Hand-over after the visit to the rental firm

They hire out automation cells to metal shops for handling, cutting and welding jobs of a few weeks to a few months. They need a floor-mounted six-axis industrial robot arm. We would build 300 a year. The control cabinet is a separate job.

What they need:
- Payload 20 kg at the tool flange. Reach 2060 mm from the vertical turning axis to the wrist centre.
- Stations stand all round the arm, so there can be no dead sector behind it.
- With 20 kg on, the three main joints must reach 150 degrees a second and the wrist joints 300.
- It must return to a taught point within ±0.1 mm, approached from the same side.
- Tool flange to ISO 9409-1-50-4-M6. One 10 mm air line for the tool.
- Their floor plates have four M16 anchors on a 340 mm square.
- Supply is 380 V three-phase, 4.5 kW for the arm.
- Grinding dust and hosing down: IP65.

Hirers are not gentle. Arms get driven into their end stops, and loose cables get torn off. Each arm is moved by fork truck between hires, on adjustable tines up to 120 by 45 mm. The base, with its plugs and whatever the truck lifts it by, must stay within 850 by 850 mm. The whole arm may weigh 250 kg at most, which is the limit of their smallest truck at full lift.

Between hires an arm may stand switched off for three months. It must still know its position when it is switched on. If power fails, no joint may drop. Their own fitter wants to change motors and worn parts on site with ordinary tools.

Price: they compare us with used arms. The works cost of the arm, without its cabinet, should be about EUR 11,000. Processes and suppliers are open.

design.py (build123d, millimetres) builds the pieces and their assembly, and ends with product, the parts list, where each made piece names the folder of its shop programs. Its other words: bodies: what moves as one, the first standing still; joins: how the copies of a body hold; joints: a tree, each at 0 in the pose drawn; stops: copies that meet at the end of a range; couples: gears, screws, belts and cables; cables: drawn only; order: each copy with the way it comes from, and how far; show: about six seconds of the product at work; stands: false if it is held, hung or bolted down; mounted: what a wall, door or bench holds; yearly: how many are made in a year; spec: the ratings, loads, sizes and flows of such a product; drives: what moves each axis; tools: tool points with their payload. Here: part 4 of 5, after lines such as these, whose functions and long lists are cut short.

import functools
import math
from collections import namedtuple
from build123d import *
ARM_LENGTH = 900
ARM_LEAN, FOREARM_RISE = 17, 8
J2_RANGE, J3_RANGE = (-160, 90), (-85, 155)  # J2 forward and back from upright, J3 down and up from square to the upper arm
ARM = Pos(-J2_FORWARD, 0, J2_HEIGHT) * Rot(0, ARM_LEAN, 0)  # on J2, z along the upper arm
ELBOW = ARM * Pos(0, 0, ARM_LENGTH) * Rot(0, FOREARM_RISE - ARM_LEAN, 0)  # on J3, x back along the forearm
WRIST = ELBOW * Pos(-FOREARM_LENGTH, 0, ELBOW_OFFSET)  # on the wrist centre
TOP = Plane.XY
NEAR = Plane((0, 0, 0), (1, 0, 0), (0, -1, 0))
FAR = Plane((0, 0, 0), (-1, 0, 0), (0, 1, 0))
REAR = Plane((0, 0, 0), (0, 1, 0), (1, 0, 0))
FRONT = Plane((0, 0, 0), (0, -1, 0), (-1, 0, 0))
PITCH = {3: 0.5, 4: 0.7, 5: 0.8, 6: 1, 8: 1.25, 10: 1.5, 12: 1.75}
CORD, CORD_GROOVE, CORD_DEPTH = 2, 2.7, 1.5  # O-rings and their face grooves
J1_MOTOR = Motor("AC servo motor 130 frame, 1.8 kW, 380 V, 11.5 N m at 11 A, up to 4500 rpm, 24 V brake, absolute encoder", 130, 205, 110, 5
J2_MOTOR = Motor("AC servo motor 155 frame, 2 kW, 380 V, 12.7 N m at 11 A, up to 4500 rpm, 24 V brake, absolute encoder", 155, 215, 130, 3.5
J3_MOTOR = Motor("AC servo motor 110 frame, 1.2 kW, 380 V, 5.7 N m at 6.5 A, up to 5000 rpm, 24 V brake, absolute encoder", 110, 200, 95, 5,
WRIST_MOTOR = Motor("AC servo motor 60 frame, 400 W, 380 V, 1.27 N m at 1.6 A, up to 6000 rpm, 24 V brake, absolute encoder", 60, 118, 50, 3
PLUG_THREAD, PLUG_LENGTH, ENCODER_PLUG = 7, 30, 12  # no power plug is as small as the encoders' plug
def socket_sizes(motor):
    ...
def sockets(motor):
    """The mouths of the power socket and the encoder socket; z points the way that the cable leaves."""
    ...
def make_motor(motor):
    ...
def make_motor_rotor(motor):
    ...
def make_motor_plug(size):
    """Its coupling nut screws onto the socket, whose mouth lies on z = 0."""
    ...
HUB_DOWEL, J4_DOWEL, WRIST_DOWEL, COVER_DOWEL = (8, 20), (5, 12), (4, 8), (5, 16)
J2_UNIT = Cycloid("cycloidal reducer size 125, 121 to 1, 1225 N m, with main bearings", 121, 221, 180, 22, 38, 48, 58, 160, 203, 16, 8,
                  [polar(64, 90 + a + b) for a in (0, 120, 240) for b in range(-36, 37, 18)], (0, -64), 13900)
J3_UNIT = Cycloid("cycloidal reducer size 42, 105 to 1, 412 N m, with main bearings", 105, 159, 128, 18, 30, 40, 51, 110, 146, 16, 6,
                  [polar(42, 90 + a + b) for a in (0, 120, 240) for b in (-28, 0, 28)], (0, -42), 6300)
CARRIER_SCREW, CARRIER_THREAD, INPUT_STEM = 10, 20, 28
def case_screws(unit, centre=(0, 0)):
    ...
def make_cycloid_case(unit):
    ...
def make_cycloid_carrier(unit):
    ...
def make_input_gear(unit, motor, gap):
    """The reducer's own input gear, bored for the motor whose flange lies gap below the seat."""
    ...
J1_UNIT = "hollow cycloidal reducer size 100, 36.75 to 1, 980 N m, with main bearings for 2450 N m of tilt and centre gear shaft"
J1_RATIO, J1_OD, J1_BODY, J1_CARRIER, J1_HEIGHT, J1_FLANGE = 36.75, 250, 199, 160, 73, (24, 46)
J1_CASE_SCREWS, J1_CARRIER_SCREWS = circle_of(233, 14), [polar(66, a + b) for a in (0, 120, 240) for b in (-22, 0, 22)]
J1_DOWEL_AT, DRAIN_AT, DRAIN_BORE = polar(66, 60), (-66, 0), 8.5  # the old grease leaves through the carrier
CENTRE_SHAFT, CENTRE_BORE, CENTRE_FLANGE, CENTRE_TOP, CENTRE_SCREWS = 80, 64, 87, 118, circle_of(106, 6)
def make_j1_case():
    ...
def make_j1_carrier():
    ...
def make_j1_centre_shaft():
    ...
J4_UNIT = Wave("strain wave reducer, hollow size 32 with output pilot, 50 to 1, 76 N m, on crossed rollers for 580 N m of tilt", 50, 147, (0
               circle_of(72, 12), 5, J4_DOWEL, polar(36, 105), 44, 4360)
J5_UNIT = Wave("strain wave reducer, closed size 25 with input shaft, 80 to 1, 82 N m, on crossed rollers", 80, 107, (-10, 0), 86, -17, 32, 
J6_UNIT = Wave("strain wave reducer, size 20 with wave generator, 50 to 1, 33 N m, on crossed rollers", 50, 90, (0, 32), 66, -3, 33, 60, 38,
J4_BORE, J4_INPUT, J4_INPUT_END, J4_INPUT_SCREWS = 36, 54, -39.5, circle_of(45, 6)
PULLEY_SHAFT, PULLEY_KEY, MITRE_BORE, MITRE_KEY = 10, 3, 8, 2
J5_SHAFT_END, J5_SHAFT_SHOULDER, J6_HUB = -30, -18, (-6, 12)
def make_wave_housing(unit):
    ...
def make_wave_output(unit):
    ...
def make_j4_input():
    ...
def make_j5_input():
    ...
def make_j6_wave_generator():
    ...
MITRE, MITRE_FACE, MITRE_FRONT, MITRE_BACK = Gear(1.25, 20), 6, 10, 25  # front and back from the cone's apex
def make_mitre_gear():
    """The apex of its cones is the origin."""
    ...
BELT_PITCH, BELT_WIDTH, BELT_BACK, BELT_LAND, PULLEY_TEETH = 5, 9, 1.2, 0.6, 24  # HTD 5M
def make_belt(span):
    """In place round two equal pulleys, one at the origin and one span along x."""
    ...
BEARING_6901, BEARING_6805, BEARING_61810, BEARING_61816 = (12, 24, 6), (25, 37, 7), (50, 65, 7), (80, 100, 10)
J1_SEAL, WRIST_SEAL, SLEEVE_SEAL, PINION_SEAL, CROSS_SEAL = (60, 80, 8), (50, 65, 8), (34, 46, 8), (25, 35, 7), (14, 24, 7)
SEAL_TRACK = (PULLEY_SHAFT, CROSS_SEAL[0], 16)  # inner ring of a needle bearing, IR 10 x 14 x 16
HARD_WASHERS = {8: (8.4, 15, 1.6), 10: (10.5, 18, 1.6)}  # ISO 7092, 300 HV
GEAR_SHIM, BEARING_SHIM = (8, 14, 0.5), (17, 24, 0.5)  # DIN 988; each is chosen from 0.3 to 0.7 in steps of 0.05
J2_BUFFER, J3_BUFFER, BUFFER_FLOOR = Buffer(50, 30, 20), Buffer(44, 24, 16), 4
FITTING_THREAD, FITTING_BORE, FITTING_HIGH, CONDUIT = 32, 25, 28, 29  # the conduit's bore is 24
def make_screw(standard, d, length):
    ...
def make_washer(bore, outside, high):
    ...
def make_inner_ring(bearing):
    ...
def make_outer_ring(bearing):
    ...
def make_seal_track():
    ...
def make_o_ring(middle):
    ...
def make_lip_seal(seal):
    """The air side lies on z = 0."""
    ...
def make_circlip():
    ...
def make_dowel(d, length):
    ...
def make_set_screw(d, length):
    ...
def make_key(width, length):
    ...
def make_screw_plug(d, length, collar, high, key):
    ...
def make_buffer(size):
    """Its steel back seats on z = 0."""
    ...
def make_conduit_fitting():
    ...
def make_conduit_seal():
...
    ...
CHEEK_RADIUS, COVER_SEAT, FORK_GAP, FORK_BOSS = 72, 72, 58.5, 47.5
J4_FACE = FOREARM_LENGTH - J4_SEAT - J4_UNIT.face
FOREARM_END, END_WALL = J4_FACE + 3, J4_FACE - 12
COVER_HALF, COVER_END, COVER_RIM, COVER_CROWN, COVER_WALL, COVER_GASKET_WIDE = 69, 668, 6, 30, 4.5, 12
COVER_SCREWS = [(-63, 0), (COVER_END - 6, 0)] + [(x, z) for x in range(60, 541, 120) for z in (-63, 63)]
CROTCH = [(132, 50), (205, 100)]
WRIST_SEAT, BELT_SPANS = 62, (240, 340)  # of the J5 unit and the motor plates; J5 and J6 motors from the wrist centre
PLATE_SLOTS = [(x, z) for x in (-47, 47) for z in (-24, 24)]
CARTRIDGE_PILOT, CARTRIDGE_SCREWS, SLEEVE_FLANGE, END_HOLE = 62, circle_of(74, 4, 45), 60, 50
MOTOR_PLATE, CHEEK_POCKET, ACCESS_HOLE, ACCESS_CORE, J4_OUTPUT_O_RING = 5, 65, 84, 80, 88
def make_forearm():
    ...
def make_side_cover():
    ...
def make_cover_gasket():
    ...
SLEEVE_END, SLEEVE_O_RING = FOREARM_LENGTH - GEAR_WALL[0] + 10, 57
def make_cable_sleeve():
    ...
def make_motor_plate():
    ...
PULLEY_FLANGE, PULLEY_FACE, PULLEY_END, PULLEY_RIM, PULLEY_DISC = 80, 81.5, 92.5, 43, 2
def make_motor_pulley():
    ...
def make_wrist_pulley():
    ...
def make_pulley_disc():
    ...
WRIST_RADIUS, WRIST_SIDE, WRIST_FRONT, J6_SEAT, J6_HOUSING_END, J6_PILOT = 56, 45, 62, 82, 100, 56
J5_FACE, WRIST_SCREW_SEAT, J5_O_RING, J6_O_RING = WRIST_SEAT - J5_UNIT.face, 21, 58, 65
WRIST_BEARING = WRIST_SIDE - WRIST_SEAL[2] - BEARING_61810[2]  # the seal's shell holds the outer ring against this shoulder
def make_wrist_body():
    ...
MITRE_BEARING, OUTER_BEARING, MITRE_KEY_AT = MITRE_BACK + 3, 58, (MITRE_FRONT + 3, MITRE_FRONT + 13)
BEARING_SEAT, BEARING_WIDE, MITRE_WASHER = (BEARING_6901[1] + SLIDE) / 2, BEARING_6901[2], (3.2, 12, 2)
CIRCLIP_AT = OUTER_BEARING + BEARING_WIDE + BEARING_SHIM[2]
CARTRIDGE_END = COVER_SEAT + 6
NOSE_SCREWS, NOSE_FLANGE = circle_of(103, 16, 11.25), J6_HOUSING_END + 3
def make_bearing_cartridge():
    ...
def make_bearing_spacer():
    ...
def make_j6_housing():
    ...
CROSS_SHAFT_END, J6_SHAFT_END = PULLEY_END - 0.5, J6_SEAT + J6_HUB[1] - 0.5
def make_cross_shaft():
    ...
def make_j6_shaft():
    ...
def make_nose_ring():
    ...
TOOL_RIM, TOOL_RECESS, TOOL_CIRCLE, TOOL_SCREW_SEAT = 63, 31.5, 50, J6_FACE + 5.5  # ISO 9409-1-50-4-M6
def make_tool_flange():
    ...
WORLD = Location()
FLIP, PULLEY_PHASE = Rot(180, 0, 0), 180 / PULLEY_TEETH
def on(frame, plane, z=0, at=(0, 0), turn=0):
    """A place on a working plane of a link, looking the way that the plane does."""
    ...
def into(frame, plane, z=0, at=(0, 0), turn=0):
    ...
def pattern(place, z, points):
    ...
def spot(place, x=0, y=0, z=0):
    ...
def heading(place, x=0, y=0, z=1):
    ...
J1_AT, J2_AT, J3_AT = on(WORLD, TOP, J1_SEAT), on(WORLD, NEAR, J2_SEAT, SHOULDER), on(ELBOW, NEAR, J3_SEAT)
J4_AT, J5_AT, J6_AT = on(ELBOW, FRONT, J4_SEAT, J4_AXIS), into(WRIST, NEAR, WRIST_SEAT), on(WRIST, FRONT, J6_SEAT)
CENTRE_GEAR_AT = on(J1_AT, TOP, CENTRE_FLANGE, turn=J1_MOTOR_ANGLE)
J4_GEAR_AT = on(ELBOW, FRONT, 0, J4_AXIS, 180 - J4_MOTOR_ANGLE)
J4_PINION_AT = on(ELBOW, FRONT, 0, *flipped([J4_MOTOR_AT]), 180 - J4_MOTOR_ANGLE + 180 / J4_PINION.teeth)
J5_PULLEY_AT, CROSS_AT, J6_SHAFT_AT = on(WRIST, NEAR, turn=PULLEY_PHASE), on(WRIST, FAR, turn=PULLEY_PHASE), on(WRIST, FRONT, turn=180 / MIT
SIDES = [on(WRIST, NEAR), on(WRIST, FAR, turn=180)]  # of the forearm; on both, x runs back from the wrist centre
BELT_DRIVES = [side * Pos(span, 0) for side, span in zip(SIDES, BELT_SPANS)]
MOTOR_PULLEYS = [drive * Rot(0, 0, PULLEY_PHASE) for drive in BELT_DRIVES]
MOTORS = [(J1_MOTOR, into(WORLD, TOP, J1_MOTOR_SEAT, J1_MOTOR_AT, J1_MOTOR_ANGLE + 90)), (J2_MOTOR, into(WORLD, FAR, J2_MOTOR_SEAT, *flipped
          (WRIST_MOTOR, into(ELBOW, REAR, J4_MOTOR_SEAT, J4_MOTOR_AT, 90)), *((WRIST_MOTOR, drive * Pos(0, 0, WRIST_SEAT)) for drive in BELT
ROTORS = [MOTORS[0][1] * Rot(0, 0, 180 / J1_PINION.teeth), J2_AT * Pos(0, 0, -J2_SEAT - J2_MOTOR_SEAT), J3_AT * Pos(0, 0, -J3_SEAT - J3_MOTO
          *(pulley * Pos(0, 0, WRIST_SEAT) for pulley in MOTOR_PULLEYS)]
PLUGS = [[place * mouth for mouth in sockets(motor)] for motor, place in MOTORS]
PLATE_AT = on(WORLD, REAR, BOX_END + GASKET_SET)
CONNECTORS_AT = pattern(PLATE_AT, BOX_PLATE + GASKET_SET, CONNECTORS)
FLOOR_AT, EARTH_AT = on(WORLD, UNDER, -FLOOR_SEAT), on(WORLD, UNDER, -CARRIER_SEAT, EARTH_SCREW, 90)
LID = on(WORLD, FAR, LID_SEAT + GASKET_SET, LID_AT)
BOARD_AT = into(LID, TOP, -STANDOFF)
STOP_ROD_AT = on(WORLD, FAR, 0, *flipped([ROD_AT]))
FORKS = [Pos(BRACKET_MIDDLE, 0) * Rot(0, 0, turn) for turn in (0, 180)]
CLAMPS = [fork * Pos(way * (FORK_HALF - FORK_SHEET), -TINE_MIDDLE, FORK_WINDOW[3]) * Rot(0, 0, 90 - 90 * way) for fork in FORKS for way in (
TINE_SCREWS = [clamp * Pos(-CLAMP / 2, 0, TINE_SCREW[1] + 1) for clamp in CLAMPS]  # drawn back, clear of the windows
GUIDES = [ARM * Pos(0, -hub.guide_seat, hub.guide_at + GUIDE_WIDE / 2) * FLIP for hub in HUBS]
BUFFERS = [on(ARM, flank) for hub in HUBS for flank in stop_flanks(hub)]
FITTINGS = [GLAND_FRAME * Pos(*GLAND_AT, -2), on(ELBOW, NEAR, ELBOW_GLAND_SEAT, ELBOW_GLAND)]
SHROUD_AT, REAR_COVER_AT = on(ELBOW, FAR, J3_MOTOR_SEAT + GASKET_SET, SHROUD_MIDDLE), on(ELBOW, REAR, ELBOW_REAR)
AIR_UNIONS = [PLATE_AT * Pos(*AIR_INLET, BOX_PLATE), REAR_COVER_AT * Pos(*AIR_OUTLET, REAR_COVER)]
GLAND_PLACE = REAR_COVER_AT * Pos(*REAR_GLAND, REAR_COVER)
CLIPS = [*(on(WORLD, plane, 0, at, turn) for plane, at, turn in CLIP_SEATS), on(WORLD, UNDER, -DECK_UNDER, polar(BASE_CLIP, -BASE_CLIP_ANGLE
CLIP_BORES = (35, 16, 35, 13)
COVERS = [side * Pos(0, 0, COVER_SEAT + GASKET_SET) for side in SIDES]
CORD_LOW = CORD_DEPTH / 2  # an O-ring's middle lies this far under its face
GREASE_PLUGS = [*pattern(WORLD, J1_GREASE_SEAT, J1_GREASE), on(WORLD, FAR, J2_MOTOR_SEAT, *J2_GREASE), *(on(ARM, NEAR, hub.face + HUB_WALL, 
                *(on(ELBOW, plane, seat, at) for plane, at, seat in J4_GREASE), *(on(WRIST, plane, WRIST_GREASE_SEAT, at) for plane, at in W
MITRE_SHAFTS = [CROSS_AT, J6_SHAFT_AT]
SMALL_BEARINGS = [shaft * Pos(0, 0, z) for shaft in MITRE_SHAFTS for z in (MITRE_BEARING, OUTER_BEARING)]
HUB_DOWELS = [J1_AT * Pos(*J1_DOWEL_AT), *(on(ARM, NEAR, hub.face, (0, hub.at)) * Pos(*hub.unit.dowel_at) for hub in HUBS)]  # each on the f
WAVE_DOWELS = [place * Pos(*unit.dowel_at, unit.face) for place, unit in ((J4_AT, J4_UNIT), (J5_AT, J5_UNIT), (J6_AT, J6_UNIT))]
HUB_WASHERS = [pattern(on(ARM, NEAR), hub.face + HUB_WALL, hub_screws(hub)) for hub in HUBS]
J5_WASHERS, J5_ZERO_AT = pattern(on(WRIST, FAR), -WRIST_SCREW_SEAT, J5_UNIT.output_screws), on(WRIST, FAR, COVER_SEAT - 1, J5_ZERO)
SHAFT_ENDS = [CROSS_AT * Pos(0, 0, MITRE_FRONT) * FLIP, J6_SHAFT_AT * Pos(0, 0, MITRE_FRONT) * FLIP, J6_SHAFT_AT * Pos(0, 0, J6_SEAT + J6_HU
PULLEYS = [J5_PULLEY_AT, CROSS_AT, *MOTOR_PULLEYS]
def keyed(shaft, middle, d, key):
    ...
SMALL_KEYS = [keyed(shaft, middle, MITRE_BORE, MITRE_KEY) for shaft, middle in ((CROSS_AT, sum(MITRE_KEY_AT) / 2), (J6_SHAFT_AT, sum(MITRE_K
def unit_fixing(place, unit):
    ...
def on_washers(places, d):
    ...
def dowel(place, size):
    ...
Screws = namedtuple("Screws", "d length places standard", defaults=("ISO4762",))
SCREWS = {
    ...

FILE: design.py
    "J3 case screw": Screws(6, 35, unit_fixing(J3_AT, J3_UNIT)),
    "J2 carrier screw": Screws(CARRIER_SCREW, 35, on_washers(HUB_WASHERS[0], CARRIER_SCREW)),
    "J3 carrier screw": Screws(CARRIER_SCREW, 35, on_washers(HUB_WASHERS[1], CARRIER_SCREW)),
    "Buffer screw": Screws(6, 16, [buffer * Pos(0, 0, BUFFER_FLOOR) for buffer in BUFFERS], "ISO7380"),
    "Guide screw": Screws(6, 30, [place for hub in HUBS for place in pattern(on(ARM, NEAR), hub.guide_seat + GUIDE_SEAT, guide_screws(hub))]),
    "Shroud screw": Screws(4, 16, pattern(SHROUD_AT, SHROUD_FOOT, SHROUD_SCREWS)),
    "Elbow cover screw": Screws(5, 20, pattern(REAR_COVER_AT, 10, REAR_SCREWS)),
    "J4 unit screw": Screws(5, 20, pattern(J4_AT, J4_UNIT.flange[1], case_screws(J4_UNIT))),
    "J4 gear screw": Screws(4, 12, pattern(J4_GEAR_AT * FLIP, -J4_GEAR_FACE[0], J4_INPUT_SCREWS)),
    "J4 output screw": Screws(5, 20, pattern(on(WRIST, FRONT), -END_WALL, J4_UNIT.output_screws)),
    "Motor plate screw": Screws(5, 16, [place for drive in BELT_DRIVES for place in pattern(drive, WRIST_SEAT + MOTOR_PLATE, PLATE_SLOTS)]),
    "J5 unit screw": Screws(5, 18, pattern(J5_AT * FLIP, -J5_UNIT.flange[0], case_screws(J5_UNIT))),
    "J5 output screw": Screws(J5_UNIT.output_screw, 20, on_washers(J5_WASHERS, J5_UNIT.output_screw), "DIN7984"),  # low heads let the J6 mitre gear by
    "Cartridge screw": Screws(5, 16, pattern(on(WRIST, FAR), CARTRIDGE_END, CARTRIDGE_SCREWS)),
    "Pulley screw": Screws(4, 10, [pulley * Pos(0, 0, PULLEY_END + PULLEY_DISC) for pulley in PULLEYS], "ISO7380"),
    "Shaft end screw": Screws(3, 8, [end * Pos(0, 0, MITRE_WASHER[2]) for end in SHAFT_ENDS]),
    "J6 unit screw": Screws(4, 60, pattern(J6_AT, J6_UNIT.flange[1], case_screws(J6_UNIT))),
    "Nose ring screw": Screws(3, 10, pattern(on(WRIST, FRONT), NOSE_FLANGE, NOSE_SCREWS)),
    "Tool flange screw": Screws(4, 12, pattern(on(WRIST, FRONT), TOOL_SCREW_SEAT, J6_UNIT.output_screws)),
    "Side cover screw": Screws(4, 12, [place for cover in COVERS for place in pattern(cover, COVER_RIM - 1, COVER_SCREWS)], "ISO7380"),
}
O_RINGS = {  # middle diameter, and the face that each lies in
    "Base O-ring": (BASE_O_RING, J1_AT), "J1 case O-ring": (J1_O_RING, into(WORLD, TOP, J1_CASE_SEAT)), "J2 case O-ring": (J2_O_RING, J2_AT), "J3 case O-ring": (J3_O_RING, J3_AT),
    **{f"J{k + 1} motor O-ring": (motor.pilot + 8, place * FLIP) for k, (motor, place) in enumerate(MOTORS[:3])},
    **{f"J{k + 2} hub O-ring": (hub.o_ring, on(ARM, FAR, -hub.face, (0, hub.at))) for k, hub in enumerate(HUBS)},
    "Cable tube O-ring": (TUBE_O_RING, into(WORLD, TOP, TUBE_SEAT)), "J4 housing O-ring": (J4_O_RING, J4_AT), "J4 output O-ring": (J4_OUTPUT_O_RING, on(WRIST, REAR, J4_FACE)),
    "J5 output O-ring": (J5_O_RING, on(WRIST, NEAR, J5_FACE)), "J6 housing O-ring": (J6_O_RING, on(WRIST, FRONT, WRIST_FRONT)),
    "Floor O-ring": (FLOOR_O_RING, FLOOR_AT), "Drain O-ring": (DRAIN_O_RING, J1_AT * Pos(*DRAIN_AT)), "Sleeve O-ring": (SLEEVE_O_RING, on(WRIST, REAR, J4_FACE)), "J4 tube O-ring": (J4_TUBE_O_RING, J4_PINION_AT * Pos(0, 0, J4_TUBE_CORD + CORD_LOW)),
}


def screws(name):
    d, length, places, standard = SCREWS[name]
    return [place * make_screw(standard, d, length) for place in places]


def o_ring(name):
    middle, face = O_RINGS[name]
    return face * Pos(0, 0, -CORD_LOW) * make_o_ring(middle)


if __name__ == "__main__":
    guide, cover, cover_gasket, motor_plate = make_conduit_guide(), make_side_cover(), make_cover_gasket(), make_motor_plate()
    wrist_pulley, motor_pulley, disc, mitre_gear = make_wrist_pulley(), make_motor_pulley(), make_pulley_disc(), make_mitre_gear()
    wrist_motor, wrist_rotor = make_motor(WRIST_MOTOR), make_motor_rotor(WRIST_MOTOR)
    assembly = Compound(children=[
        WORLD * make_base(),  # Base-1
        *[place * make_left_fork_bracket() for place in FORKS],  # Left fork bracket
        *[place * make_right_fork_bracket() for place in FORKS],  # Right fork bracket
        *[place * make_clamp_block() for place in CLAMPS],  # Clamp block
        *[place * make_set_screw(*TINE_SCREW) for place in TINE_SCREWS],  # Tine screw
        on(WORLD, REAR, BOX_END) * make_plate_gasket(),  # Plate gasket-1
        PLATE_AT * make_connector_plate(),  # Connector plate-1
        *[place * make_connector_gasket() for place in pattern(PLATE_AT, BOX_PLATE, CONNECTORS)],  # Connector gasket
        CONNECTORS_AT[0] * make_connector(POWER_INSERT),  # Connector-1
        CONNECTORS_AT[0] * make_connector_hood(POWER_INSERT),  # Connector hood-1
        CONNECTORS_AT[0] * make_connector_levers(),  # Connector levers-1
        CONNECTORS_AT[1] * make_connector(SIGNAL_INSERT),  # Signal connector-1
        CONNECTORS_AT[1] * make_connector_hood(SIGNAL_INSERT),  # Signal connector hood-1
        CONNECTORS_AT[1] * make_connector_levers(),  # Signal connector levers-1
        *[place * make_stud_fitting(AIR_THREAD, AIR_STUD, 22, 16, [Lead(TRUNK["air"].d, (0, 0))]) for place in AIR_UNIONS],  # Air union
        LID * Pos(0, 0, -GASKET_SET) * make_lid_gasket(),  # Lid gasket-1
        LID * make_battery_lid(),  # Battery lid-1
        *[place * make_standoff(STANDOFF) for place in pattern(BOARD_AT, -STANDOFF, BOARD_HOLES)],  # Standoff
        BOARD_AT * make_battery_board(),  # Battery board-1
        *[on(WORLD, side, PORT_SEAT, (0, PORT_HEIGHT)) * make_screw_plug(PORT_THREAD, 12, 26, 4, 10) for side in (NEAR, FRONT)],  # Port plug
        *[place * make_screw_plug(GREASE_THREAD, 8, 14, 3, 5) for place in GREASE_PLUGS],  # Grease plug
        EARTH_AT * make_earth_lug(),  # Earth lug-1
        WORLD * make_cable_tube(),  # Cable tube-1
        Pos(0, 0, J1_MOTOR_SEAT) * make_harness_grommet(GROMMET_BORE),  # Harness grommet-1
        STOP_ROD_AT * make_stop_rod(),  # Stop rod-1
        Pos(0, 0, DOG_LOW) * make_stop_dog(),  # Stop dog-1
        *[STOP_ROD_AT * Pos(0, 0, z) * make_washer(*STOP_PAD) for z in (POST_INSIDE - STOP_PAD[2], -POST_INSIDE)],  # Stop pad
        *[dowel(place, HUB_DOWEL) for place in HUB_DOWELS],  # Hub dowel
        dowel(WAVE_DOWELS[0], J4_DOWEL),  # J4 dowel-1
        *[dowel(place, WRIST_DOWEL) for place in WAVE_DOWELS[1:]],  # Wrist dowel
        FLOOR_AT * make_floor_cover(),  # Floor cover-1
        J1_AT * make_j1_carrier(),  # J1 reducer carrier-1
        J1_AT * make_j1_case(),  # J1 reducer case-1
        CENTRE_GEAR_AT * Pos(0, 0, -CENTRE_FLANGE) * make_j1_centre_shaft(),  # J1 reducer input-1
        CENTRE_GEAR_AT * make_centre_gear(),  # Centre gear-1
        Pos(0, 0, CENTRE_BEARING_TOP - BEARING_61816[2]) * make_inner_ring(BEARING_61816),  # Centre bearing inner ring-1
        Pos(0, 0, CENTRE_BEARING_TOP - BEARING_61816[2]) * make_outer_ring(BEARING_61816),  # Centre bearing outer ring-1
        into(WORLD, TOP, J1_SEAL_TOP) * make_lip_seal(J1_SEAL),  # J1 seal-1
        WORLD * make_turntable(),  # Turntable-1
        MOTORS[0][1] * make_motor(J1_MOTOR),  # J1 motor-1
        ROTORS[0] * make_motor_rotor(J1_MOTOR),  # J1 motor rotor-1
        ROTORS[0] * make_j1_pinion(),  # J1 pinion-1
        ROTORS[0] * Pos(0, 0, WASHER_SEAT) * make_pinion_washer(),  # Pinion washer-1
        *[place * make_cable_clip(CLIP_BORES[0]) for place in CLIPS[::2]],  # Large cable clip
        CLIPS[1] * make_cable_clip(CLIP_BORES[1]),  # Small cable clip-1
        CLIPS[3] * make_cable_clip(CLIP_BORES[3]),  # Wrist cable clip-1
        GLAND_FRAME * make_gland_bracket(),  # Gland bracket-1
        *[place * make_conduit_fitting() for place in FITTINGS],  # Conduit fitting
        *[place * make_conduit_seal() for place in FITTINGS],  # Conduit collar
        J2_AT * make_cycloid_case(J2_UNIT),  # J2 reducer case-1
        on(ARM, NEAR, J2_SEAT) * make_cycloid_carrier(J2_UNIT),  # J2 reducer carrier-1
        J2_AT * make_input_gear(J2_UNIT, J2_MOTOR, J2_SEAT + J2_MOTOR_SEAT),  # J2 reducer input-1
        MOTORS[1][1] * make_motor(J2_MOTOR),  # J2 motor-1
        ROTORS[1] * make_motor_rotor(J2_MOTOR),  # J2 motor rotor-1
        *[place * make_motor_plug(J1_MOTOR.plug) for place, _ in PLUGS[:2]],  # Large motor plug
        *[place * make_motor_plug(ENCODER_PLUG) for _, place in PLUGS],  # Encoder plug
        ARM * make_upper_arm(),  # Upper arm-1
        *[place * make_washer(*HARD_WASHERS[CARRIER_SCREW]) for places in HUB_WASHERS for place in places],  # Carrier washer
        *[place * guide for place in GUIDES],  # Conduit guide
        *[place * make_buffer(J2_BUFFER) for place in BUFFERS[:2]],  # J2 buffer
        *[place * make_buffer(J3_BUFFER) for place in BUFFERS[2:]],  # J3 buffer
        ELBOW * make_elbow(),  # Elbow-1
        J3_AT * make_cycloid_case(J3_UNIT),  # J3 reducer case-1
        on(ARM, NEAR, J3_SEAT, (0, ARM_LENGTH)) * make_cycloid_carrier(J3_UNIT),  # J3 reducer carrier-1
        J3_AT * make_input_gear(J3_UNIT, J3_MOTOR, J3_SEAT + J3_MOTOR_SEAT),  # J3 reducer input-1
        MOTORS[2][1] * make_motor(J3_MOTOR),  # J3 motor-1
        ROTORS[2] * make_motor_rotor(J3_MOTOR),  # J3 motor rotor-1
        SHROUD_AT * Pos(0, 0, -GASKET_SET) * make_shroud_gasket(),  # Shroud gasket-1
        SHROUD_AT * make_motor_shroud(),  # Motor shroud-1
        *[place * wrist_motor for _, place in MOTORS[3:]],  # Wrist motor
        *[place * wrist_rotor for place in ROTORS[3:]],  # Wrist motor rotor
        *[place * make_motor_plug(WRIST_MOTOR.plug) for place, _ in PLUGS[2:]],  # Small motor plug

        REAR_COVER_AT * make_elbow_cover(),  # Elbow cover-1
        *[place * make_dowel(*COVER_DOWEL) for place in pattern(REAR_COVER_AT, -8, REAR_DOWELS)],  # Cover dowel
        GLAND_PLACE * make_stud_fitting(CABLE_GLAND, 8, 30, 22, GLAND_LEADS),  # Cable gland-1
        J4_PINION_AT * make_j4_bearing_tube(),  # J4 bearing tube-1
        J4_PINION_AT * Pos(0, 0, J4_BEARING) * make_inner_ring(BEARING_6805),  # Pinion bearing inner ring-1
        J4_PINION_AT * Pos(0, 0, J4_BEARING) * make_outer_ring(BEARING_6805),  # Pinion bearing outer ring-1
        J4_PINION_AT * Pos(0, 0, J4_SEAL) * make_lip_seal(PINION_SEAL),  # Pinion seal-1
        on(ELBOW, FRONT, GEAR_WALL[0], J4_AXIS) * make_lip_seal(SLEEVE_SEAL),  # Sleeve seal-1
        J4_PINION_AT * make_j4_pinion_shaft(),  # J4 pinion shaft-1
        J4_GEAR_AT * make_j4_gear(),  # J4 gear-1
        J4_AT * make_wave_housing(J4_UNIT),  # J4 reducer housing-1
        J4_AT * make_wave_output(J4_UNIT),  # J4 reducer output-1
        J4_GEAR_AT * Pos(0, 0, J4_SEAT) * make_j4_input(),  # J4 reducer input-1
        on(WRIST, REAR) * make_cable_sleeve(),  # Cable sleeve-1
        WRIST * make_forearm(),  # Forearm-1
        on(WRIST, FRONT, -CROTCH[0][0]) * make_blanking_plug(ACCESS_HOLE),  # Access plug-1
        *[drive * Pos(0, 0, WRIST_SEAT) * motor_plate for drive in BELT_DRIVES],  # Motor plate
        *[place * motor_pulley for place in MOTOR_PULLEYS],  # Motor pulley
        *[place * wrist_pulley for place in PULLEYS[:2]],  # Wrist pulley
        *[place * Pos(0, 0, PULLEY_END) * disc for place in PULLEYS],  # Pulley disc
        SIDES[0] * Pos(0, 0, PULLEY_FACE + 1) * make_belt(BELT_SPANS[0]),  # J5 belt-1
        SIDES[1] * Pos(0, 0, PULLEY_FACE + 1) * make_belt(BELT_SPANS[1]),  # J6 belt-1
        *[side * Pos(0, 0, COVER_SEAT) * cover_gasket for side in SIDES],  # Cover gasket
        *[place * cover for place in COVERS],  # Side cover
        J5_AT * make_wave_housing(J5_UNIT),  # J5 reducer housing-1
        J5_AT * make_wave_output(J5_UNIT),  # J5 reducer output-1
        into(J5_PULLEY_AT, TOP, WRIST_SEAT) * make_j5_input(),  # J5 reducer input-1
        WRIST * make_wrist_body(),  # Wrist body-1
        *[place * make_washer(*HARD_WASHERS[J5_UNIT.output_screw]) for place in J5_WASHERS],  # J5 washer
        J5_ZERO_AT * make_set_screw(6, 6),  # Zero hole screw-1
        on(WRIST, FAR, WRIST_BEARING) * make_inner_ring(BEARING_61810),  # Wrist bearing inner ring-1
        on(WRIST, FAR, WRIST_BEARING) * make_outer_ring(BEARING_61810),  # Wrist bearing outer ring-1
        into(WRIST, FAR, WRIST_SIDE) * make_lip_seal(WRIST_SEAL),  # Wrist seal-1
        on(WRIST, FAR) * make_bearing_cartridge(),  # Bearing cartridge-1
        into(WRIST, FAR, CARTRIDGE_END) * make_lip_seal(CROSS_SEAL),  # Cross shaft seal-1
        CROSS_AT * make_cross_shaft(),  # Cross shaft-1
        CROSS_AT * Pos(0, 0, OUTER_BEARING + BEARING_WIDE) * make_seal_track(),  # Seal track-1
        J6_SHAFT_AT * make_j6_shaft(),  # J6 shaft-1
        *[place * mitre_gear for place in MITRE_SHAFTS],  # Mitre gear
        *[place * Pos(0, 0, MITRE_BACK) * make_washer(*GEAR_SHIM) for place in MITRE_SHAFTS],  # Gear shim
        *[place * make_bearing_spacer() for place in MITRE_SHAFTS],  # Bearing spacer
        *[place * Pos(0, 0, BEARING_WIDE) * make_washer(*BEARING_SHIM) for place in SMALL_BEARINGS[1::2]],  # Bearing shim
        *[place * make_inner_ring(BEARING_6901) for place in SMALL_BEARINGS],  # Shaft bearing inner ring
        *[place * make_outer_ring(BEARING_6901) for place in SMALL_BEARINGS],  # Shaft bearing outer ring
        *[place * Pos(0, 0, CIRCLIP_AT) * make_circlip() for place in MITRE_SHAFTS],  # Circlip
        *[place * make_key(MITRE_KEY, 10) for place in SMALL_KEYS],  # Gear key
        keyed(CROSS_AT, CROSS_SHAFT_END - 6, PULLEY_SHAFT, PULLEY_KEY) * make_key(PULLEY_KEY, 10),  # Pulley key-1
        *[place * make_washer(*MITRE_WASHER) for place in SHAFT_ENDS],  # Shaft end washer
        on(WRIST, FRONT) * make_j6_housing(),  # J6 housing-1
        J6_AT * make_wave_housing(J6_UNIT),  # J6 reducer housing-1
        J6_AT * make_wave_output(J6_UNIT),  # J6 reducer output-1
        J6_SHAFT_AT * Pos(0, 0, J6_SEAT) * make_j6_wave_generator(),  # J6 reducer input-1
        on(WRIST, FRONT) * make_nose_ring(),  # Nose ring-1
        on(WRIST, FRONT) * make_tool_flange(),  # Tool flange-1
        o_ring("Base O-ring"),  # Base O-ring-1
        o_ring("J1 case O-ring"),  # J1 case O-ring-1
        o_ring("J2 case O-ring"),  # J2 case O-ring-1
        o_ring("J3 case O-ring"),  # J3 case O-ring-1
        o_ring("J1 motor O-ring"),  # J1 motor O-ring-1
        o_ring("J2 motor O-ring"),  # J2 motor O-ring-1
        o_ring("J3 motor O-ring"),  # J3 motor O-ring-1
        o_ring("J2 hub O-ring"),  # J2 hub O-ring-1
        o_ring("J3 hub O-ring"),  # J3 hub O-ring-1
        o_ring("Cable tube O-ring"),  # Cable tube O-ring-1
        o_ring("J4 housing O-ring"),  # J4 housing O-ring-1
        o_ring("J4 output O-ring"),  # J4 output O-ring-1
        o_ring("J5 output O-ring"),  # J5 output O-ring-1
        o_ring("J6 housing O-ring"),  # J6 housing O-ring-1
        o_ring("Floor O-ring"),  # Floor O-ring-1
        o_ring("Drain O-ring"),  # Drain O-ring-1
        o_ring("Sleeve O-ring"),  # Sleeve O-ring-1
        o_ring("J4 tube O-ring"),  # J4 tube O-ring-1
        *screws("Fork bracket screw"),  # Fork bracket screw
        *screws("Clamp block screw"),  # Clamp block screw
        *screws("Connector plate screw"),  # Connector plate screw
        *screws("Floor cover screw"),  # Floor cover screw
        *screws("Connector screw"),  # Connector screw
        *screws("Earth screw"),  # Earth screw
        *screws("Lid screw"),  # Lid screw
        *screws("Board screw"),  # Board screw
        *screws("Cable tube screw"),  # Cable tube screw
        *screws("J1 carrier screw"),  # J1 carrier screw
        *screws("J1 case screw"),  # J1 case screw
        *screws("Centre gear screw"),  # Centre gear screw
        *screws("J1 pinion screw"),  # J1 pinion screw
        *screws("J2 input screw"),  # J2 input screw
        *screws("J3 input screw"),  # J3 input screw
        *screws("J4 pinion screw"),  # J4 pinion screw
        *screws("J1 motor screw"),  # J1 motor screw
        *screws("J2 motor screw"),  # J2 motor screw
        *screws("J3 motor screw"),  # J3 motor screw
        *screws("J4 motor screw"),  # J4 motor screw
        *screws("Wrist motor screw"),  # Wrist motor screw
        *screws("Clip screw"),  # Clip screw
        *screws("Gland bracket screw"),  # Gland bracket screw
        *screws("J2 case screw"),  # J2 case screw
        *screws("J3 case screw"),  # J3 case screw
        *screws("J2 carrier screw"),  # J2 carrier screw
        *screws("J3 carrier screw"),  # J3 carrier screw
        *screws("Buffer screw"),  # Buffer screw
        *screws("Guide screw"),  # Guide screw
        *screws("Shroud screw"),  # Shroud screw
        *screws("Elbow cover screw"),  # Elbow cover screw
        *screws("J4 unit screw"),  # J4 unit screw
        *screws("J4 gear screw"),  # J4 gear screw
        *screws("J4 output screw"),  # J4 output screw
        *screws("Motor plate screw"),  # Motor plate screw
        *screws("J5 unit screw"),  # J5 unit screw
        *screws("J5 output screw"),  # J5 output screw
        *screws("Cartridge screw"),  # Cartridge screw
        *screws("Pulley screw"),  # Pulley screw
        *screws("Shaft end screw"),  # Shaft end screw
        *screws("J6 unit screw"),  # J6 unit screw
        *screws("Nose ring screw"),  # Nose ring screw
        *screws("Tool flange screw"),  # Tool flange screw
        *screws("Side cover screw"),  # Side cover screw
    ])


# ================================================================ the product
WHITE, GREY, BLACK = "white paint", "#39424c paint", "#1a1b1d paint"
IRON, CAST_ALUMINIUM, ALUMINIUM, SHEET, GEAR_STEEL, SHAFT_STEEL, RUBBER = "ductile iron", "aluminium A356", "aluminium 6061-T6", "mild steel S235", "case-hardening steel 16MnCr5", "steel C45", "rubber NBR"
# Turntable, upper arm, elbow, forearm and wrist body are A356-T6: the foundry solution-treats, quenches and ages them before they are machined. This is not listed as a step
MADE = {
    "Base": (IRON, GREY), "Left fork bracket": (SHEET, GREY), "Right fork bracket": (SHEET, GREY), "Clamp block": (SHEET, GREY), "Connector plate": (SHEET, GREY), "Plate gasket": (RUBBER, "black rubber"), "Battery board": ("FR4", "green plastic"), "Cable tube": (SHAFT_STEEL, "steel"),
    "Battery lid": (SHEET, GREY), "Lid gasket": (RUBBER, "black rubber"), "Stop rod": (SHAFT_STEEL, "zinc steel"), "Stop dog": (SHAFT_STEEL, "blackened steel"),
    "Floor cover": (SHEET, "zinc steel"), "Turntable": (CAST_ALUMINIUM, WHITE), "Gland bracket": (ALUMINIUM, WHITE), "Centre gear": (GEAR_STEEL, "steel"), "J1 pinion": (GEAR_STEEL, "steel"), "Pinion washer": (SHEET, "steel"),
    "Upper arm": (CAST_ALUMINIUM, WHITE), "Conduit guide": (ALUMINIUM, WHITE), "Elbow": (CAST_ALUMINIUM, WHITE), "Motor shroud": (CAST_ALUMINIUM, WHITE), "Shroud gasket": (RUBBER, "light grey rubber"),
    "Elbow cover": (ALUMINIUM, WHITE),
    "J4 bearing tube": (ALUMINIUM, "aluminium"), "J4 pinion shaft": (GEAR_STEEL, "steel"), "J4 gear": (GEAR_STEEL, "steel"), "Cable sleeve": (SHAFT_STEEL, "steel"),
    "Forearm": (CAST_ALUMINIUM, WHITE), "Side cover": (CAST_ALUMINIUM, WHITE), "Cover gasket": (RUBBER, "light grey rubber"), "Motor plate": (SHEET, "zinc steel"), "Motor pulley": (ALUMINIUM, "aluminium"),
    "Wrist pulley": (ALUMINIUM, "aluminium"), "Pulley disc": (SHEET, "zinc steel"), "Wrist body": (CAST_ALUMINIUM, WHITE), "Bearing cartridge": (SHAFT_STEEL, "steel"), "Cross shaft": (SHAFT_STEEL, "steel"),
    "Bearing spacer": (SHAFT_STEEL, "steel"), "J6 shaft": (SHAFT_STEEL, "steel"), "J6 housing": (ALUMINIUM, WHITE), "Nose ring": (ALUMINIUM, WHITE), "Tool flange": (SHAFT_STEEL, "blackened steel"),
}


def thread(d, place, length, pitch=None, male=False):
    """A thread that runs down from a place."""
    return {"male": male, "d": d, "pitch": pitch or PITCH[d], "from": spot(place), "to": spot(place, z=-length)}


def tapped(d, z, points, depth, side=WORLD):
    return [thread(d, place, depth) for place in pattern(side, z, points)]


def bought(name, finish="steel", material="steel", grams=None, threads=None):
    return {"bought": name, "finish": finish, "material": material, **({"grams": round(grams)} if grams else {}), **({"threads": threads} if threads else {})}


def motor_pieces(name, motor):
    return {name: bought(motor.name, BLACK, grams=0.75 * motor.grams, threads=[thread(size, mouth, PLUG_THREAD, 1, True) for mouth, size in zip(sockets(motor), socket_sizes(motor))]),
            f"{name} rotor": bought(motor.name, grams=0.25 * motor.grams, threads=tapped(motor.end_screw, motor.shaft_long, [(0, 0)], 3 * motor.end_screw))}


def cycloid_pieces(axis, unit):
    return {f"{axis} reducer case": bought(unit.name, WHITE, grams=0.35 * unit.grams), f"{axis} reducer input": bought(unit.name, grams=600),
            f"{axis} reducer carrier": bought(unit.name, grams=0.65 * unit.grams, threads=tapped(CARRIER_SCREW, unit.face, unit.carrier_screws, CARRIER_THREAD))}


def wave_pieces(axis, unit, input_threads=None, finish="steel"):
    return {f"{axis} reducer housing": bought(unit.name, finish, grams=0.55 * unit.grams), f"{axis} reducer input": bought(unit.name, threads=input_threads),
            f"{axis} reducer output": bought(unit.name, finish, grams=0.35 * unit.grams, threads=tapped(unit.output_screw, unit.face, unit.output_screws, 2 * unit.output_screw))}


def bearing_pieces(name, sold_as):
    return {f"{name} bearing {ring} ring": bought(sold_as) for ring in ("inner", "outer")}


PAINTED_OVER = [f"{axis} {ring} screw" for axis in ("J2", "J3") for ring in ("case", "carrier")] + ["Guide screw", "Shroud screw"]
HEAVY_DUTY = {"Connector": "heavy-duty connector size 24B, 46 crimp pins and earth, 500 V 16 A, coded, with hood and levers",
              "Signal connector": "heavy-duty connector size 24B, 108 crimp sockets and earth, 250 V 10 A, coded, with hood and levers"}
CONDUIT_FITTING = "split conduit fitting M32 for 29 mm hose, with sealing collar"
SEALS = {"J1 seal": J1_SEAL, "Wrist seal": WRIST_SEAL, "Sleeve seal": SLEEVE_SEAL, "Pinion seal": PINION_SEAL, "Cross shaft seal": CROSS_SEAL}
PIECES = {
    **{name: {"folder": name.lower().replace(" ", "_"), "material": material, "finish": finish} for name, (material, finish) in MADE.items()},
    **{name: {"bought": f"{s.standard} M{s.d}x{s.length}", "finish": WHITE if name in PAINTED_OVER else "blackened steel"} for name, s in SCREWS.items()},
    "J5 output screw": bought("low-head socket screw DIN7984 M8x20, class 10.9", "blackened steel", threads=[thread(J5_UNIT.output_screw, WORLD, SCREWS["J5 output screw"].length, male=True)]),
    **{name: {"bought": f"ORING {middle - CORD}x{CORD}"} for name, (middle, _) in O_RINGS.items()},
    **motor_pieces("J1 motor", J1_MOTOR), **motor_pieces("J2 motor", J2_MOTOR), **motor_pieces("J3 motor", J3_MOTOR), **motor_pieces("Wrist motor", WRIST_MOTOR),
    "J1 reducer case": bought(J1_UNIT, grams=6500), "J1 reducer carrier": bought(J1_UNIT, grams=8500, threads=tapped(12, 0, J1_CARRIER_SCREWS, 22, FLIP)),
    "J1 reducer input": bought(J1_UNIT, grams=1900, threads=tapped(6, CENTRE_FLANGE, CENTRE_SCREWS, 11)), **cycloid_pieces("J2", J2_UNIT), **cycloid_pieces("J3", J3_UNIT),
    **wave_pieces("J4", J4_UNIT, tapped(4, -J4_INPUT_END, J4_INPUT_SCREWS, 6, FLIP)), **wave_pieces("J5", J5_UNIT, tapped(4, -J5_SHAFT_END, [(0, 0)], 12, FLIP)), **wave_pieces("J6", J6_UNIT),
    **bearing_pieces("Centre", "ball bearing 61816, 80 x 100 x 10"), **bearing_pieces("Wrist", "ball bearing 61810, 50 x 65 x 7"), **bearing_pieces("Pinion", "BEARING 6805"), **bearing_pieces("Shaft", "BEARING 6901"),
    **{name: bought("shaft seal {} x {} x {}, NBR".format(*seal), "black rubber", RUBBER) for name, seal in SEALS.items()},
    **{name: {"bought": "ISO2338 {}x{}".format(*size)} for name, size in (("Hub dowel", HUB_DOWEL), ("J4 dowel", J4_DOWEL), ("Wrist dowel", WRIST_DOWEL))},
    **{name: bought("shim ring DIN 988 {} x {} x {}".format(*size)) for name, size in (("Gear shim", GEAR_SHIM), ("Bearing shim", BEARING_SHIM))},
    "Carrier washer": bought("hardened washer ISO7092 M10, 300 HV", WHITE), "J5 washer": bought("hardened washer ISO7092 M8, 300 HV"), "Zero hole screw": {"bought": "ISO4026 M6x6"},
    "Tine screw": {"bought": "ISO4026 M{}x{}".format(*TINE_SCREW), "finish": "zinc steel"},
    **{f"J{k + 5} belt": bought(f"timing belt HTD {2 * span + PULLEY_TEETH * BELT_PITCH}-5M-{BELT_WIDTH}", "black rubber", "rubber CR") for k, span in enumerate(BELT_SPANS)},
    "Mitre gear": bought("mitre gear, module 1.25, 20 teeth, hardened, bore 8 with keyway"), "Circlip": {**bought("internal circlip DIN 472 24 x 1.2", "blackened steel", "spring steel"), "flexible": True},
    "Gear key": bought("parallel key DIN 6885 A 2 x 2 x 10"), "Pulley key": bought("parallel key DIN 6885 A 3 x 3 x 10"), "Shaft end washer": bought("thick washer {} x {} x {}, hardened steel".format(*MITRE_WASHER), "blackened steel"),
    "Cover dowel": {"bought": "ISO2338 {}x{}".format(*COVER_DOWEL)}, "Seal track": bought("needle bearing inner ring IR {} x {} x {}, hardened and plunge-ground".format(*SEAL_TRACK)),
    **{name: bought("polyurethane stop buffer {} x {} x {} on a steel back, 90 Shore A, for one M6".format(*size), "black rubber", "TPU") for name, size in (("J2 buffer", J2_BUFFER), ("J3 buffer", J3_BUFFER))},
    "Stop pad": bought(f"polyurethane spring {STOP_PAD[1]} x {STOP_PAD[2]} for a {ROD} mm rod, 90 Shore A", "black rubber", "TPU"),
    "Port plug": bought("screw plug M20 x 1.5 with captive seal", "zinc steel", threads=[thread(PORT_THREAD, WORLD, 12, 1.5, True)]),
    "Grease plug": bought("screw plug M10 x 1 with captive seal", "zinc steel", threads=[thread(GREASE_THREAD, WORLD, 8, 1, True)]),
    "Air union": bought("push-in bulkhead union M20 x 1 for 10 mm hose, with captive seal", "nickel", "brass", threads=[thread(AIR_THREAD, WORLD, AIR_STUD, AIR_PITCH, True)]),
    "Earth lug": bought("right-angle cable lug 4 mm2 for M6, serrated", "nickel", "copper"), "Access plug": bought("rubber blanking plug for an 84 mm hole", "light grey rubber", RUBBER),
    **{f"{size} cable clip": bought(f"rubber-lined cable clamp {bore} mm, band {CLIP_WIDE}, for M5", "zinc steel", grams=bore / 2) for size, bore in zip(("Large", "Small", "Large", "Wrist"), CLIP_BORES)},
    "Harness grommet": bought("split multi-cable grommet for a 64 mm bore, thirteen cables", "black rubber", RUBBER),
    "Cable gland": bought("split brass cable gland M25 x 1.5 for two cables", "nickel", "brass", threads=[thread(CABLE_GLAND, WORLD, 8, 1.5, True)]),
    "Standoff": bought("hexagon standoff M3 x 10, male and female", "brass", "brass", threads=[thread(3, WORLD, 4, male=True), thread(3, Pos(0, 0, STANDOFF), 7)]),
    "Conduit fitting": bought(CONDUIT_FITTING, "white plastic", "PA6", threads=[thread(FITTING_THREAD, WORLD, 12, 1.5, True)]), "Conduit collar": bought(CONDUIT_FITTING, "black rubber", RUBBER),
    **{name + part: bought(sold_as, *made_of) for name, sold_as in HEAVY_DUTY.items()
       for part, *made_of in (("", "#a9b2bd paint", "aluminium", 260), (" hood", "#a9b2bd paint", "aluminium", 420), (" levers", "black plastic", "PA6", 60))},
    "Connector gasket": bought("flange gasket for a connector of size 24B, NBR", "black rubber", RUBBER),
    "Large motor plug": bought("keyed motor plug M23, 630 V 30 A", BLACK, "zinc", 110, [thread(J1_MOTOR.plug, WORLD, 5, 1)]),
    "Small motor plug": bought("keyed motor plug M15, 630 V 14 A", BLACK, "zinc", 35, [thread(WRIST_MOTOR.plug, WORLD, 5, 1)]),
    "Encoder plug": bought("keyed encoder plug M12, 8 poles, 30 V 2 A", BLACK, "zinc", 20, [thread(ENCODER_PLUG, WORLD, 5, 1)]),
}


def copies(*names):
    """Copies by name: all of a set of screws, the first of another piece, or (name, numbers)."""
    out = []
    for name in names:
        name, *numbers = name if isinstance(name, tuple) else (name, *range(1, len(SCREWS[name].places) + 1 if name in SCREWS else 2))
        out += [f"{name}-{n}" for n in numbers]
    return out


def rings(name, *numbers):
    return [(f"{name} bearing {ring} ring", *(numbers or (1,))) for ring in ("inner", "outer")]


J2_SCREW_COUNT = len(J2_UNIT.carrier_screws)
J2_WASHERS, J3_WASHERS = [("Carrier washer", *range(first, first + len(places))) for first, places in zip((1, J2_SCREW_COUNT + 1), HUB_WASHERS)]
BODIES = {
    "base": copies("Base"),
    "turntable": copies("Turntable", "J1 reducer case", "J1 case screw", "J1 case O-ring", "Centre bearing outer ring", "J1 seal", "J1 motor", "J1 motor screw", "J1 motor O-ring", "J2 motor", "J2 motor screw",
                        "J2 motor O-ring", ("Large motor plug", 1, 2), ("Encoder plug", 1, 2), "J2 reducer case", "J2 case screw", "J2 case O-ring", "Gland bracket", "Gland bracket screw", "Conduit fitting", "Conduit collar", ("Grease plug", 1, 2, 3),
                        "Harness grommet", "Large cable clip", "Small cable clip", ("Clip screw", 1, 2)),
    "stop dog": copies("Stop dog"),
    "J1 input": copies("J1 reducer input", "Centre gear", "Centre gear screw", "Centre bearing inner ring"),
    "J1 rotor": copies("J1 motor rotor", "J1 pinion", "Pinion washer", "J1 pinion screw"),
    "J2 rotor": copies("J2 motor rotor", "J2 reducer input", "J2 input screw"),
    "upper arm": copies("Upper arm", "J2 reducer carrier", "J2 carrier screw", "J2 hub O-ring", "J3 reducer carrier", "J3 carrier screw", "J3 hub O-ring", ("Conduit guide", 1, 2), "Guide screw", ("J2 buffer", 1, 2), ("J3 buffer", 1, 2),
                        "Buffer screw", ("Grease plug", 4, 5), ("Hub dowel", 2, 3), J2_WASHERS, J3_WASHERS),
    "elbow": copies("Elbow", "J3 reducer case", "J3 case screw", "J3 case O-ring", "J3 motor", "J3 motor screw", "J3 motor O-ring", ("Small motor plug", 1, 2), ("Encoder plug", 3, 4), "Shroud gasket", "Motor shroud", "Shroud screw",
                    ("Conduit fitting", 2), ("Conduit collar", 2), "Elbow cover", "Elbow cover screw", ("Cover dowel", 1, 2), "Cable gland", ("Air union", 2), "Wrist motor", "J4 motor screw", "J4 bearing tube",
                    "Pinion bearing outer ring", "J4 reducer housing", "J4 unit screw", "J4 housing O-ring", ("Grease plug", 6, 7, 8), "Pinion seal", "Sleeve seal", "J4 tube O-ring"),
    "J3 rotor": copies("J3 motor rotor", "J3 reducer input", "J3 input screw"),
    "J4 rotor": copies("Wrist motor rotor", "J4 pinion shaft", "J4 pinion screw", "Pinion bearing inner ring"),
    "J4 input": copies("J4 reducer input", "J4 gear", "J4 gear screw"),
    "forearm": copies("Forearm", "J4 reducer output", "J4 output screw", "J4 output O-ring", "Access plug", "Cable sleeve", ("Wrist motor", 2, 3), "Wrist motor screw", ("Small motor plug", 3, 4), ("Motor plate", 1, 2), "Motor plate screw", "J5 belt",
                      "J6 belt", ("Cover gasket", 1, 2), ("Side cover", 1, 2), "Side cover screw", "J5 reducer housing", "J5 unit screw", "Bearing cartridge", "Cartridge screw", "Wrist bearing inner ring",
                      ("Shaft bearing outer ring", 1, 2), "Circlip", "Bearing spacer", "Bearing shim", "Cross shaft seal", ("Encoder plug", 5, 6), "J4 dowel", "Sleeve O-ring", "Wrist cable clip", ("Clip screw", 4), "Zero hole screw"),
    "J5 rotor": copies(("Wrist motor rotor", 2), "Motor pulley", ("Pulley disc", 3), ("Pulley screw", 3)),
    "J6 rotor": copies(("Wrist motor rotor", 3), ("Motor pulley", 2), ("Pulley disc", 4), ("Pulley screw", 4)),
    "J5 input": copies("J5 reducer input", "Wrist pulley", "Pulley disc", ("Pulley screw", 1)),
    "cross shaft": copies("Cross shaft", "Seal track", ("Wrist pulley", 2), ("Pulley disc", 2), ("Pulley screw", 2), "Pulley key", "Gear key", "Mitre gear", "Gear shim", "Shaft end washer", ("Shaft end screw", 1), ("Shaft bearing inner ring", 1, 2)),
    "wrist": copies("Wrist body", "J5 reducer output", "J5 output screw", "Wrist bearing outer ring", "Wrist seal", "J6 housing", ("Shaft bearing outer ring", 3, 4), ("Circlip", 2), "J6 reducer housing", "J6 unit screw",
                    "Nose ring", "Nose ring screw", "J5 output O-ring", "J6 housing O-ring", ("J5 washer", *range(1, len(J5_WASHERS) + 1)), "Wrist dowel", ("Bearing spacer", 2), ("Bearing shim", 2), ("Grease plug", 9, 10)),
    "J6 input": copies("J6 shaft", "J6 reducer input", ("Mitre gear", 2), ("Gear shim", 2), ("Gear key", 2, 3), ("Shaft end washer", 2, 3), ("Shaft end screw", 2, 3), ("Shaft bearing inner ring", 3, 4)),
    "flange": copies("Tool flange", "J6 reducer output", "Tool flange screw", ("Wrist dowel", 2)),
}
# Screws in the links take thread locker. The elbow cover, the J4 motor, the J5 and J6 units, the bearing cartridge, the seal track, the tool flange and the threads
#   of glands and fittings have no room for an O-ring and are bedded in sealant. Neither is listed as a join
PRESSED = [("Harness grommet", "Turntable"), ("Access plug", "Forearm"), ("J4 bearing tube", "Elbow cover"), ("Stop rod", "Base"), *((("Stop pad", n), "Stop rod") for n in (1, 2)),
           ("J1 seal", "Turntable"), ("Wrist seal", "Wrist body"), ("Sleeve seal", "Elbow"), ("Pinion seal", "J4 bearing tube"), ("Cross shaft seal", "Bearing cartridge"),
           *((("Cover dowel", n), "Elbow") for n in (1, 2)), *((("Hub dowel", n), f"J{n} reducer carrier") for n in (1, 2, 3)), ("J4 dowel", "J4 reducer output"), *((("Wrist dowel", n), f"J{n + 4} reducer output") for n in (1, 2)),
           ("Centre bearing inner ring", "J1 reducer input"), ("Pinion bearing inner ring", "J4 pinion shaft"), ("Wrist bearing outer ring", "Wrist body"),
           *((("Shaft bearing inner ring", n), "Cross shaft" if n < 3 else "J6 shaft") for n in (1, 2, 3, 4))]


def hinge(name, carrier, moves, place, span=None):
    return {"name": name, "type": "hinge", "on": carrier, "moves": moves, "at": spot(place), "axis": heading(place), **({"range": list(span)} if span else {})}


# Ranges count from the pose. J2 goes 160 forward and 90 back from upright, J3 85 down and 155 up from square to the upper arm; their buffers lie beyond.
# So does the stop of J1. Each stop bears about four times its drive's peak unbroken, and its buffer takes up a run at 30 degrees a second with the full load. The controller is down to that speed
#   5 degrees before each end, and moves no faster than 250 mm/s while an axis has no zero. A crash at full speed crushes the buffer, and casting and reducer are then inspected.
# The wrist axes are limited by the controller alone, which also keeps the arm off the floor and off its own base.
JOINTS = [
    hinge("J1", "base", "turntable", J1_AT, (-180, 180)), hinge("J2", "turntable", "upper arm", J2_AT * FLIP, [end - ARM_LEAN for end in J2_RANGE]),
    hinge("J3", "upper arm", "elbow", J3_AT * FLIP, [end + ARM_LEAN - FOREARM_RISE for end in J3_RANGE]), hinge("J4", "elbow", "forearm", J4_AT, (-190, 190)),
    hinge("J5", "forearm", "wrist", J5_AT, (-135, 135)), hinge("J6", "wrist", "flange", J6_AT, (-360, 360)),
    hinge("J1 input", "turntable", "J1 input", CENTRE_GEAR_AT), hinge("J1 rotor", "turntable", "J1 rotor", ROTORS[0] * FLIP), hinge("J2 rotor", "turntable", "J2 rotor", ROTORS[1] * FLIP),
    hinge("J3 rotor", "elbow", "J3 rotor", ROTORS[2] * FLIP), hinge("J4 input", "elbow", "J4 input", J4_GEAR_AT * Pos(0, 0, J4_SEAT)), hinge("J4 rotor", "elbow", "J4 rotor", ROTORS[3]),
    hinge("J5 input", "forearm", "J5 input", J5_AT), hinge("J5 rotor", "forearm", "J5 rotor", ROTORS[4] * FLIP), hinge("J6 input", "wrist", "J6 input", SMALL_BEARINGS[2]),
    hinge("cross shaft", "wrist", "cross shaft", SMALL_BEARINGS[0]),  # its bearings sit in the forearm's cartridge, on the J5 axis; its turn is counted from the wrist
    hinge("J6 rotor", "forearm", "J6 rotor", ROTORS[5]),
    {**hinge("stop dog", "base", "stop dog", STOP_ROD_AT, (-DOG_TRAVEL, DOG_TRAVEL)), "type": "slide"},  # the turntable's rib pushes it aside from 171 degrees on
]


def couple(follows, drive, between, **how):
    return {"follows": follows, "drive": drive, "between": copies(*between), **how}


J1_STAGE, J4_STAGE = CENTRE_GEAR.teeth / J1_PINION.teeth, J4_GEAR.teeth / J4_PINION.teeth

COUPLES = [
    couple("J1 input", "J1", ("J1 reducer input", "J1 reducer carrier"), ratio=-J1_RATIO, unit=True), couple("J1 rotor", "J1 input", ("J1 pinion", "Centre gear"), ratio=-J1_STAGE),
    couple("J2 rotor", "J2", ("J2 reducer input", "J2 reducer carrier"), ratio=J2_UNIT.ratio, unit=True), couple("J3 rotor", "J3", ("J3 reducer input", "J3 reducer carrier"), ratio=-J3_UNIT.ratio, unit=True),
    couple("J4 input", "J4", ("J4 reducer input", "J4 reducer output"), ratio=-J4_UNIT.ratio, unit=True), couple("J4 rotor", "J4 input", ("J4 pinion shaft", "J4 gear"), ratio=-J4_STAGE),
    couple("J5 input", "J5", ("J5 reducer input", "J5 reducer output"), ratio=-J5_UNIT.ratio, unit=True), couple("J5 rotor", "J5 input", ("Motor pulley", "Wrist pulley"), belt="J5 belt-1"),
    couple("J6 input", "J6", ("J6 reducer input", "J6 reducer output"), ratio=-J6_UNIT.ratio, unit=True), couple("cross shaft", "J6 input", ("Mitre gear", ("Mitre gear", 2)), ratio=-1),
    couple("J6 rotor", "cross shaft", (("Motor pulley", 2), ("Wrist pulley", 2)), belt="J6 belt-1"),  # this rotor also makes the turn of J5, which the controller adds
]
# Rated: the lesser of the reducer's rating and the motor's torque times the ratio at 80%; peak: the reducer's limit for starting and stopping. The speeds are the highest of a move, not lasting ones.
# The controller works out the tilt on the main bearings of J1 and J4 from pose and load, and slows the whole move so that it stays under their 2450 and 580 N m. With the full load and one axis moving:
#   J1 starts and stops the flange at no more than 15 m/s2 (7 rad/s2 stretched out, 8 with the arm 45 degrees forward, 12 upright and nearer in), which puts 540 N m at the most on J4;
#   J1 slows to 170 degrees a second as the flange goes high and far out, which puts 2350 N m at the most on its own bearing; stretched out, J2 is held to 2100 N m and J3 to 760 N m.
DRIVES = [{"joint": f"J{k + 1}", "by": copies((name, n), (f"{name} rotor", n)), "rated": rated, "peak": peak, "speed": speed, "brake": True, **({"with": "J5"} if k == 5 else {})}
          for k, (name, n, rated, peak, speed) in enumerate([("J1 motor", 1, 980, 2450, 204), ("J2 motor", 1, 1225, 3060, 206), ("J3 motor", 1, 412, 1030, 285), ("Wrist motor", 1, 76, 216, 360),
                                                             ("Wrist motor", 2, 81, 178, 409), ("Wrist motor", 3, 33, 73, 654)])]


# ---------------------------------------------------------------- cables
def via(name, place, point, direction=(0, 0, 1)):
    return [name, spot(place, *point), heading(place, *direction)]


def cable(d, through, finish="black rubber"):
    return {"d": d, "finish": finish, "through": through}


def to_plug(name, plug):
    return [via(name, plug, (0, 0, PLUG_LENGTH), (0, 0, -1))]


def contact(name):
    """Where a lead begins: on its contacts, or in the air inlet."""
    if name == "air":
        return via("base", AIR_UNIONS[0], (0, 0, 12 - AIR_STUD), (0, 0, -1))
    return via("base", CONNECTORS_AT["encoder" in name], (0, 52 - 16 * int(name[1]), -14), (0, 0, -1))


def in_clip(name, n, across=0, along=0):
    return via(name, CLIPS[n] * Pos(clip_eye(CLIP_BORES[n])), (across, along, 0), (0, 1, 0))


def stations(way, across):
    """A bundle's cross-sections along its way, each twisted against the last as little as can be; across: x of the first."""
    out, across, last = [], Vector(across), Vector(way[0][2])
    for name, point, direction in way:
        bend = last.cross(Vector(direction))
        across = across.rotate(Axis((0, 0, 0), bend), last.get_angle(Vector(direction))) if bend.length > 1e-3 else across
        out.append((name, Plane(point, across, direction).location))
        last = Vector(direction)
    return out


def along(sections, at):
    return [via(name, place, (*at, 0)) for name, place in sections]


# The conduit is 1860 long and slides in its guides. On bends of three diameters it needs 1760 at the most, with J2 and J3 at their rear and upper stops
CONDUIT_WAY = [via("turntable", FITTINGS[0], (0, 0, FITTING_HIGH - 12)), via("turntable", WORLD, (4, -264, 355), (-0.8, -0.5, 0.38)), via("upper arm", ARM, (49, -255, -87), (-0.73, 0.53, 0.41)),
               via("upper arm", ARM, (15, -168, HUBS[0].guide_at), (0.42, 0.3, 0.9)), via("upper arm", ARM, (28, -152, 210), (-0.07, -0.03, 1)), via("upper arm", ARM, (0, -182, 460)),
               via("upper arm", ARM, (18, -163, 712), (0.2, 0.07, 1)), via("upper arm", ARM, (33, -192, HUBS[1].guide_at), (-0.2, -0.67, 0.78)), via("elbow", ELBOW, (-31, -279, 80), (-0.59, -0.23, 0.75)),
               via("elbow", ELBOW, (-82, -238, 198), (0, 0.67, 0.64)), via("elbow", FITTINGS[1], (0, 0, FITTING_HIGH - 12), (0, 0, -1))]
# Between the clip under the base's deck and the grommet in the turntable, 0.63 m of harness hangs free, in a loop and up the tube: half a turn of J1 twists it by 290 degrees a metre.
BASE_LOOP = stations([via("turntable", WORLD, (0, 0, TUBE_TOP - 45)), via("base", WORLD, (0, 0, 135)), via("base", WORLD, (-50, 13, 42), (1, 0.25, 0.45)), via("base", WORLD, (-105, -32, 42), (0.45, 1, -0.45)),
                      via("base", WORLD, (-43, -108, 132), (-1, 0.2, -0.5)), in_clip("base", 2), in_clip("base", 2, along=-20)], (1, 0, 0))[::-1]
IN_GROMMET = stations([via("turntable", WORLD, (0, 0, J1_MOTOR_SEAT + z)) for z in (-GROMMET_DEEP, GROMMET_HIGH)], (1, 0, 0))
PAST_J1_MOTOR = stations([via("turntable", WORLD, (55, 2, 392), (1, 0.15, 0.1)), in_clip("turntable", 0)], (0.1, 0, -1))
TRUNK_WAY = stations([*along(PAST_J1_MOTOR[1:], (TRUNK_OFFSET, 0)), via("turntable", WORLD, (172, 6, 368), (1, -0.7, -0.6)), via("turntable", FITTINGS[0], (0, 0, -40)), *CONDUIT_WAY,
                      via("elbow", FITTINGS[1], (0, 0, -22), (0, 0, -1))], heading(PAST_J1_MOTOR[1][1], 1, 0, 0))[1:]
WRIST_LEADS = {"J5 power": (3.2, 0), "J5 encoder": (0, 4.2), "J6 power": (-3.2, 0), "J6 encoder": (0, -4.2)}  # their places in the sleeve and the clip


def through_j1(name):
    u, v = HARNESS[name].at
    return [contact(name), *along(BASE_LOOP, (u, v)), *along(IN_GROMMET, (GROMMET_SPREAD * u, GROMMET_SPREAD * v)), *([] if name[:2] == "J2" else along(PAST_J1_MOTOR, (u, v)))]


def to_elbow(name):
    return through_j1(name) + along(TRUNK_WAY, TRUNK[name].at)


def to_j1_motor(name, k):
    return [*through_j1(name), via("turntable", WORLD, (168, 80, 415 + 40 * k), (0, 1, 0.25 + 0.6 * k)), *to_plug("turntable", PLUGS[0][k])]


def to_j2_motor(name, k):
    return [*through_j1(name), via("turntable", WORLD, (-56, 16 + 13 * k, 386 + 8 * k), (-1, 0.1, 0)),
            via("turntable", WORLD, (POCKET_REAR - 18 + 8 * k, 56, 376 + 6 * k), (0, 1, -0.4)), in_clip("turntable", 1, 8 * k - 2.4),
            via("turntable", PLUGS[1][k], (0, 32, PLUG_LENGTH + 40), (0, -1, -0.15)), *to_plug("turntable", PLUGS[1][k])]


def to_j3_motor(name, k):
    x = 8 * k - 4
    return [*to_elbow(name), via("elbow", ELBOW, (x - 36, -16, 195), (0, 0, -1)), via("elbow", ELBOW, (x, 4, 110), (0, 0, -1)), via("elbow", ELBOW, (x, 40, J3_CABLE_HOLE[1]), (0, 1, 0)),
            via("elbow", ELBOW, (x, 66, J3_CABLE_HOLE[1]), (0, 1, 0)), *to_plug("elbow", PLUGS[2][k])]


def to_j4_motor(name, k):
    return [*to_elbow(name), *(via("elbow", GLAND_PLACE, (*GLAND_LEADS[k].at, z)) for z in (-REAR_COVER - 4, 22)), *to_plug("elbow", PLUGS[3][k])]


def to_wrist_motor(name, k):
    """Through the sleeve of J4. The leads are free for 0.55 m, from the conduit to the clip in the forearm, which 190 degrees twist by 345 degrees a metre."""
    (y, z), plug = WRIST_LEADS[name], PLUGS[int(name[1]) - 1][k]
    over_the_motor = [via("forearm", plug, (0, 0, PLUG_LENGTH + 85), (0, 0, -1))] * (name[:2] == "J5")
    return [*to_elbow(name), via("elbow", WRIST, (SLEEVE_END + 2, y, z), (-1, 0, 0)), via("forearm", WRIST, (END_WALL - 10, y, z), (-1, 0, 0)),
            via("forearm", CLIPS[3] * Pos(clip_eye(CLIP_BORES[3])), (z, 0, -y), (0, 1, 0)), *over_the_motor, *to_plug("forearm", plug)]
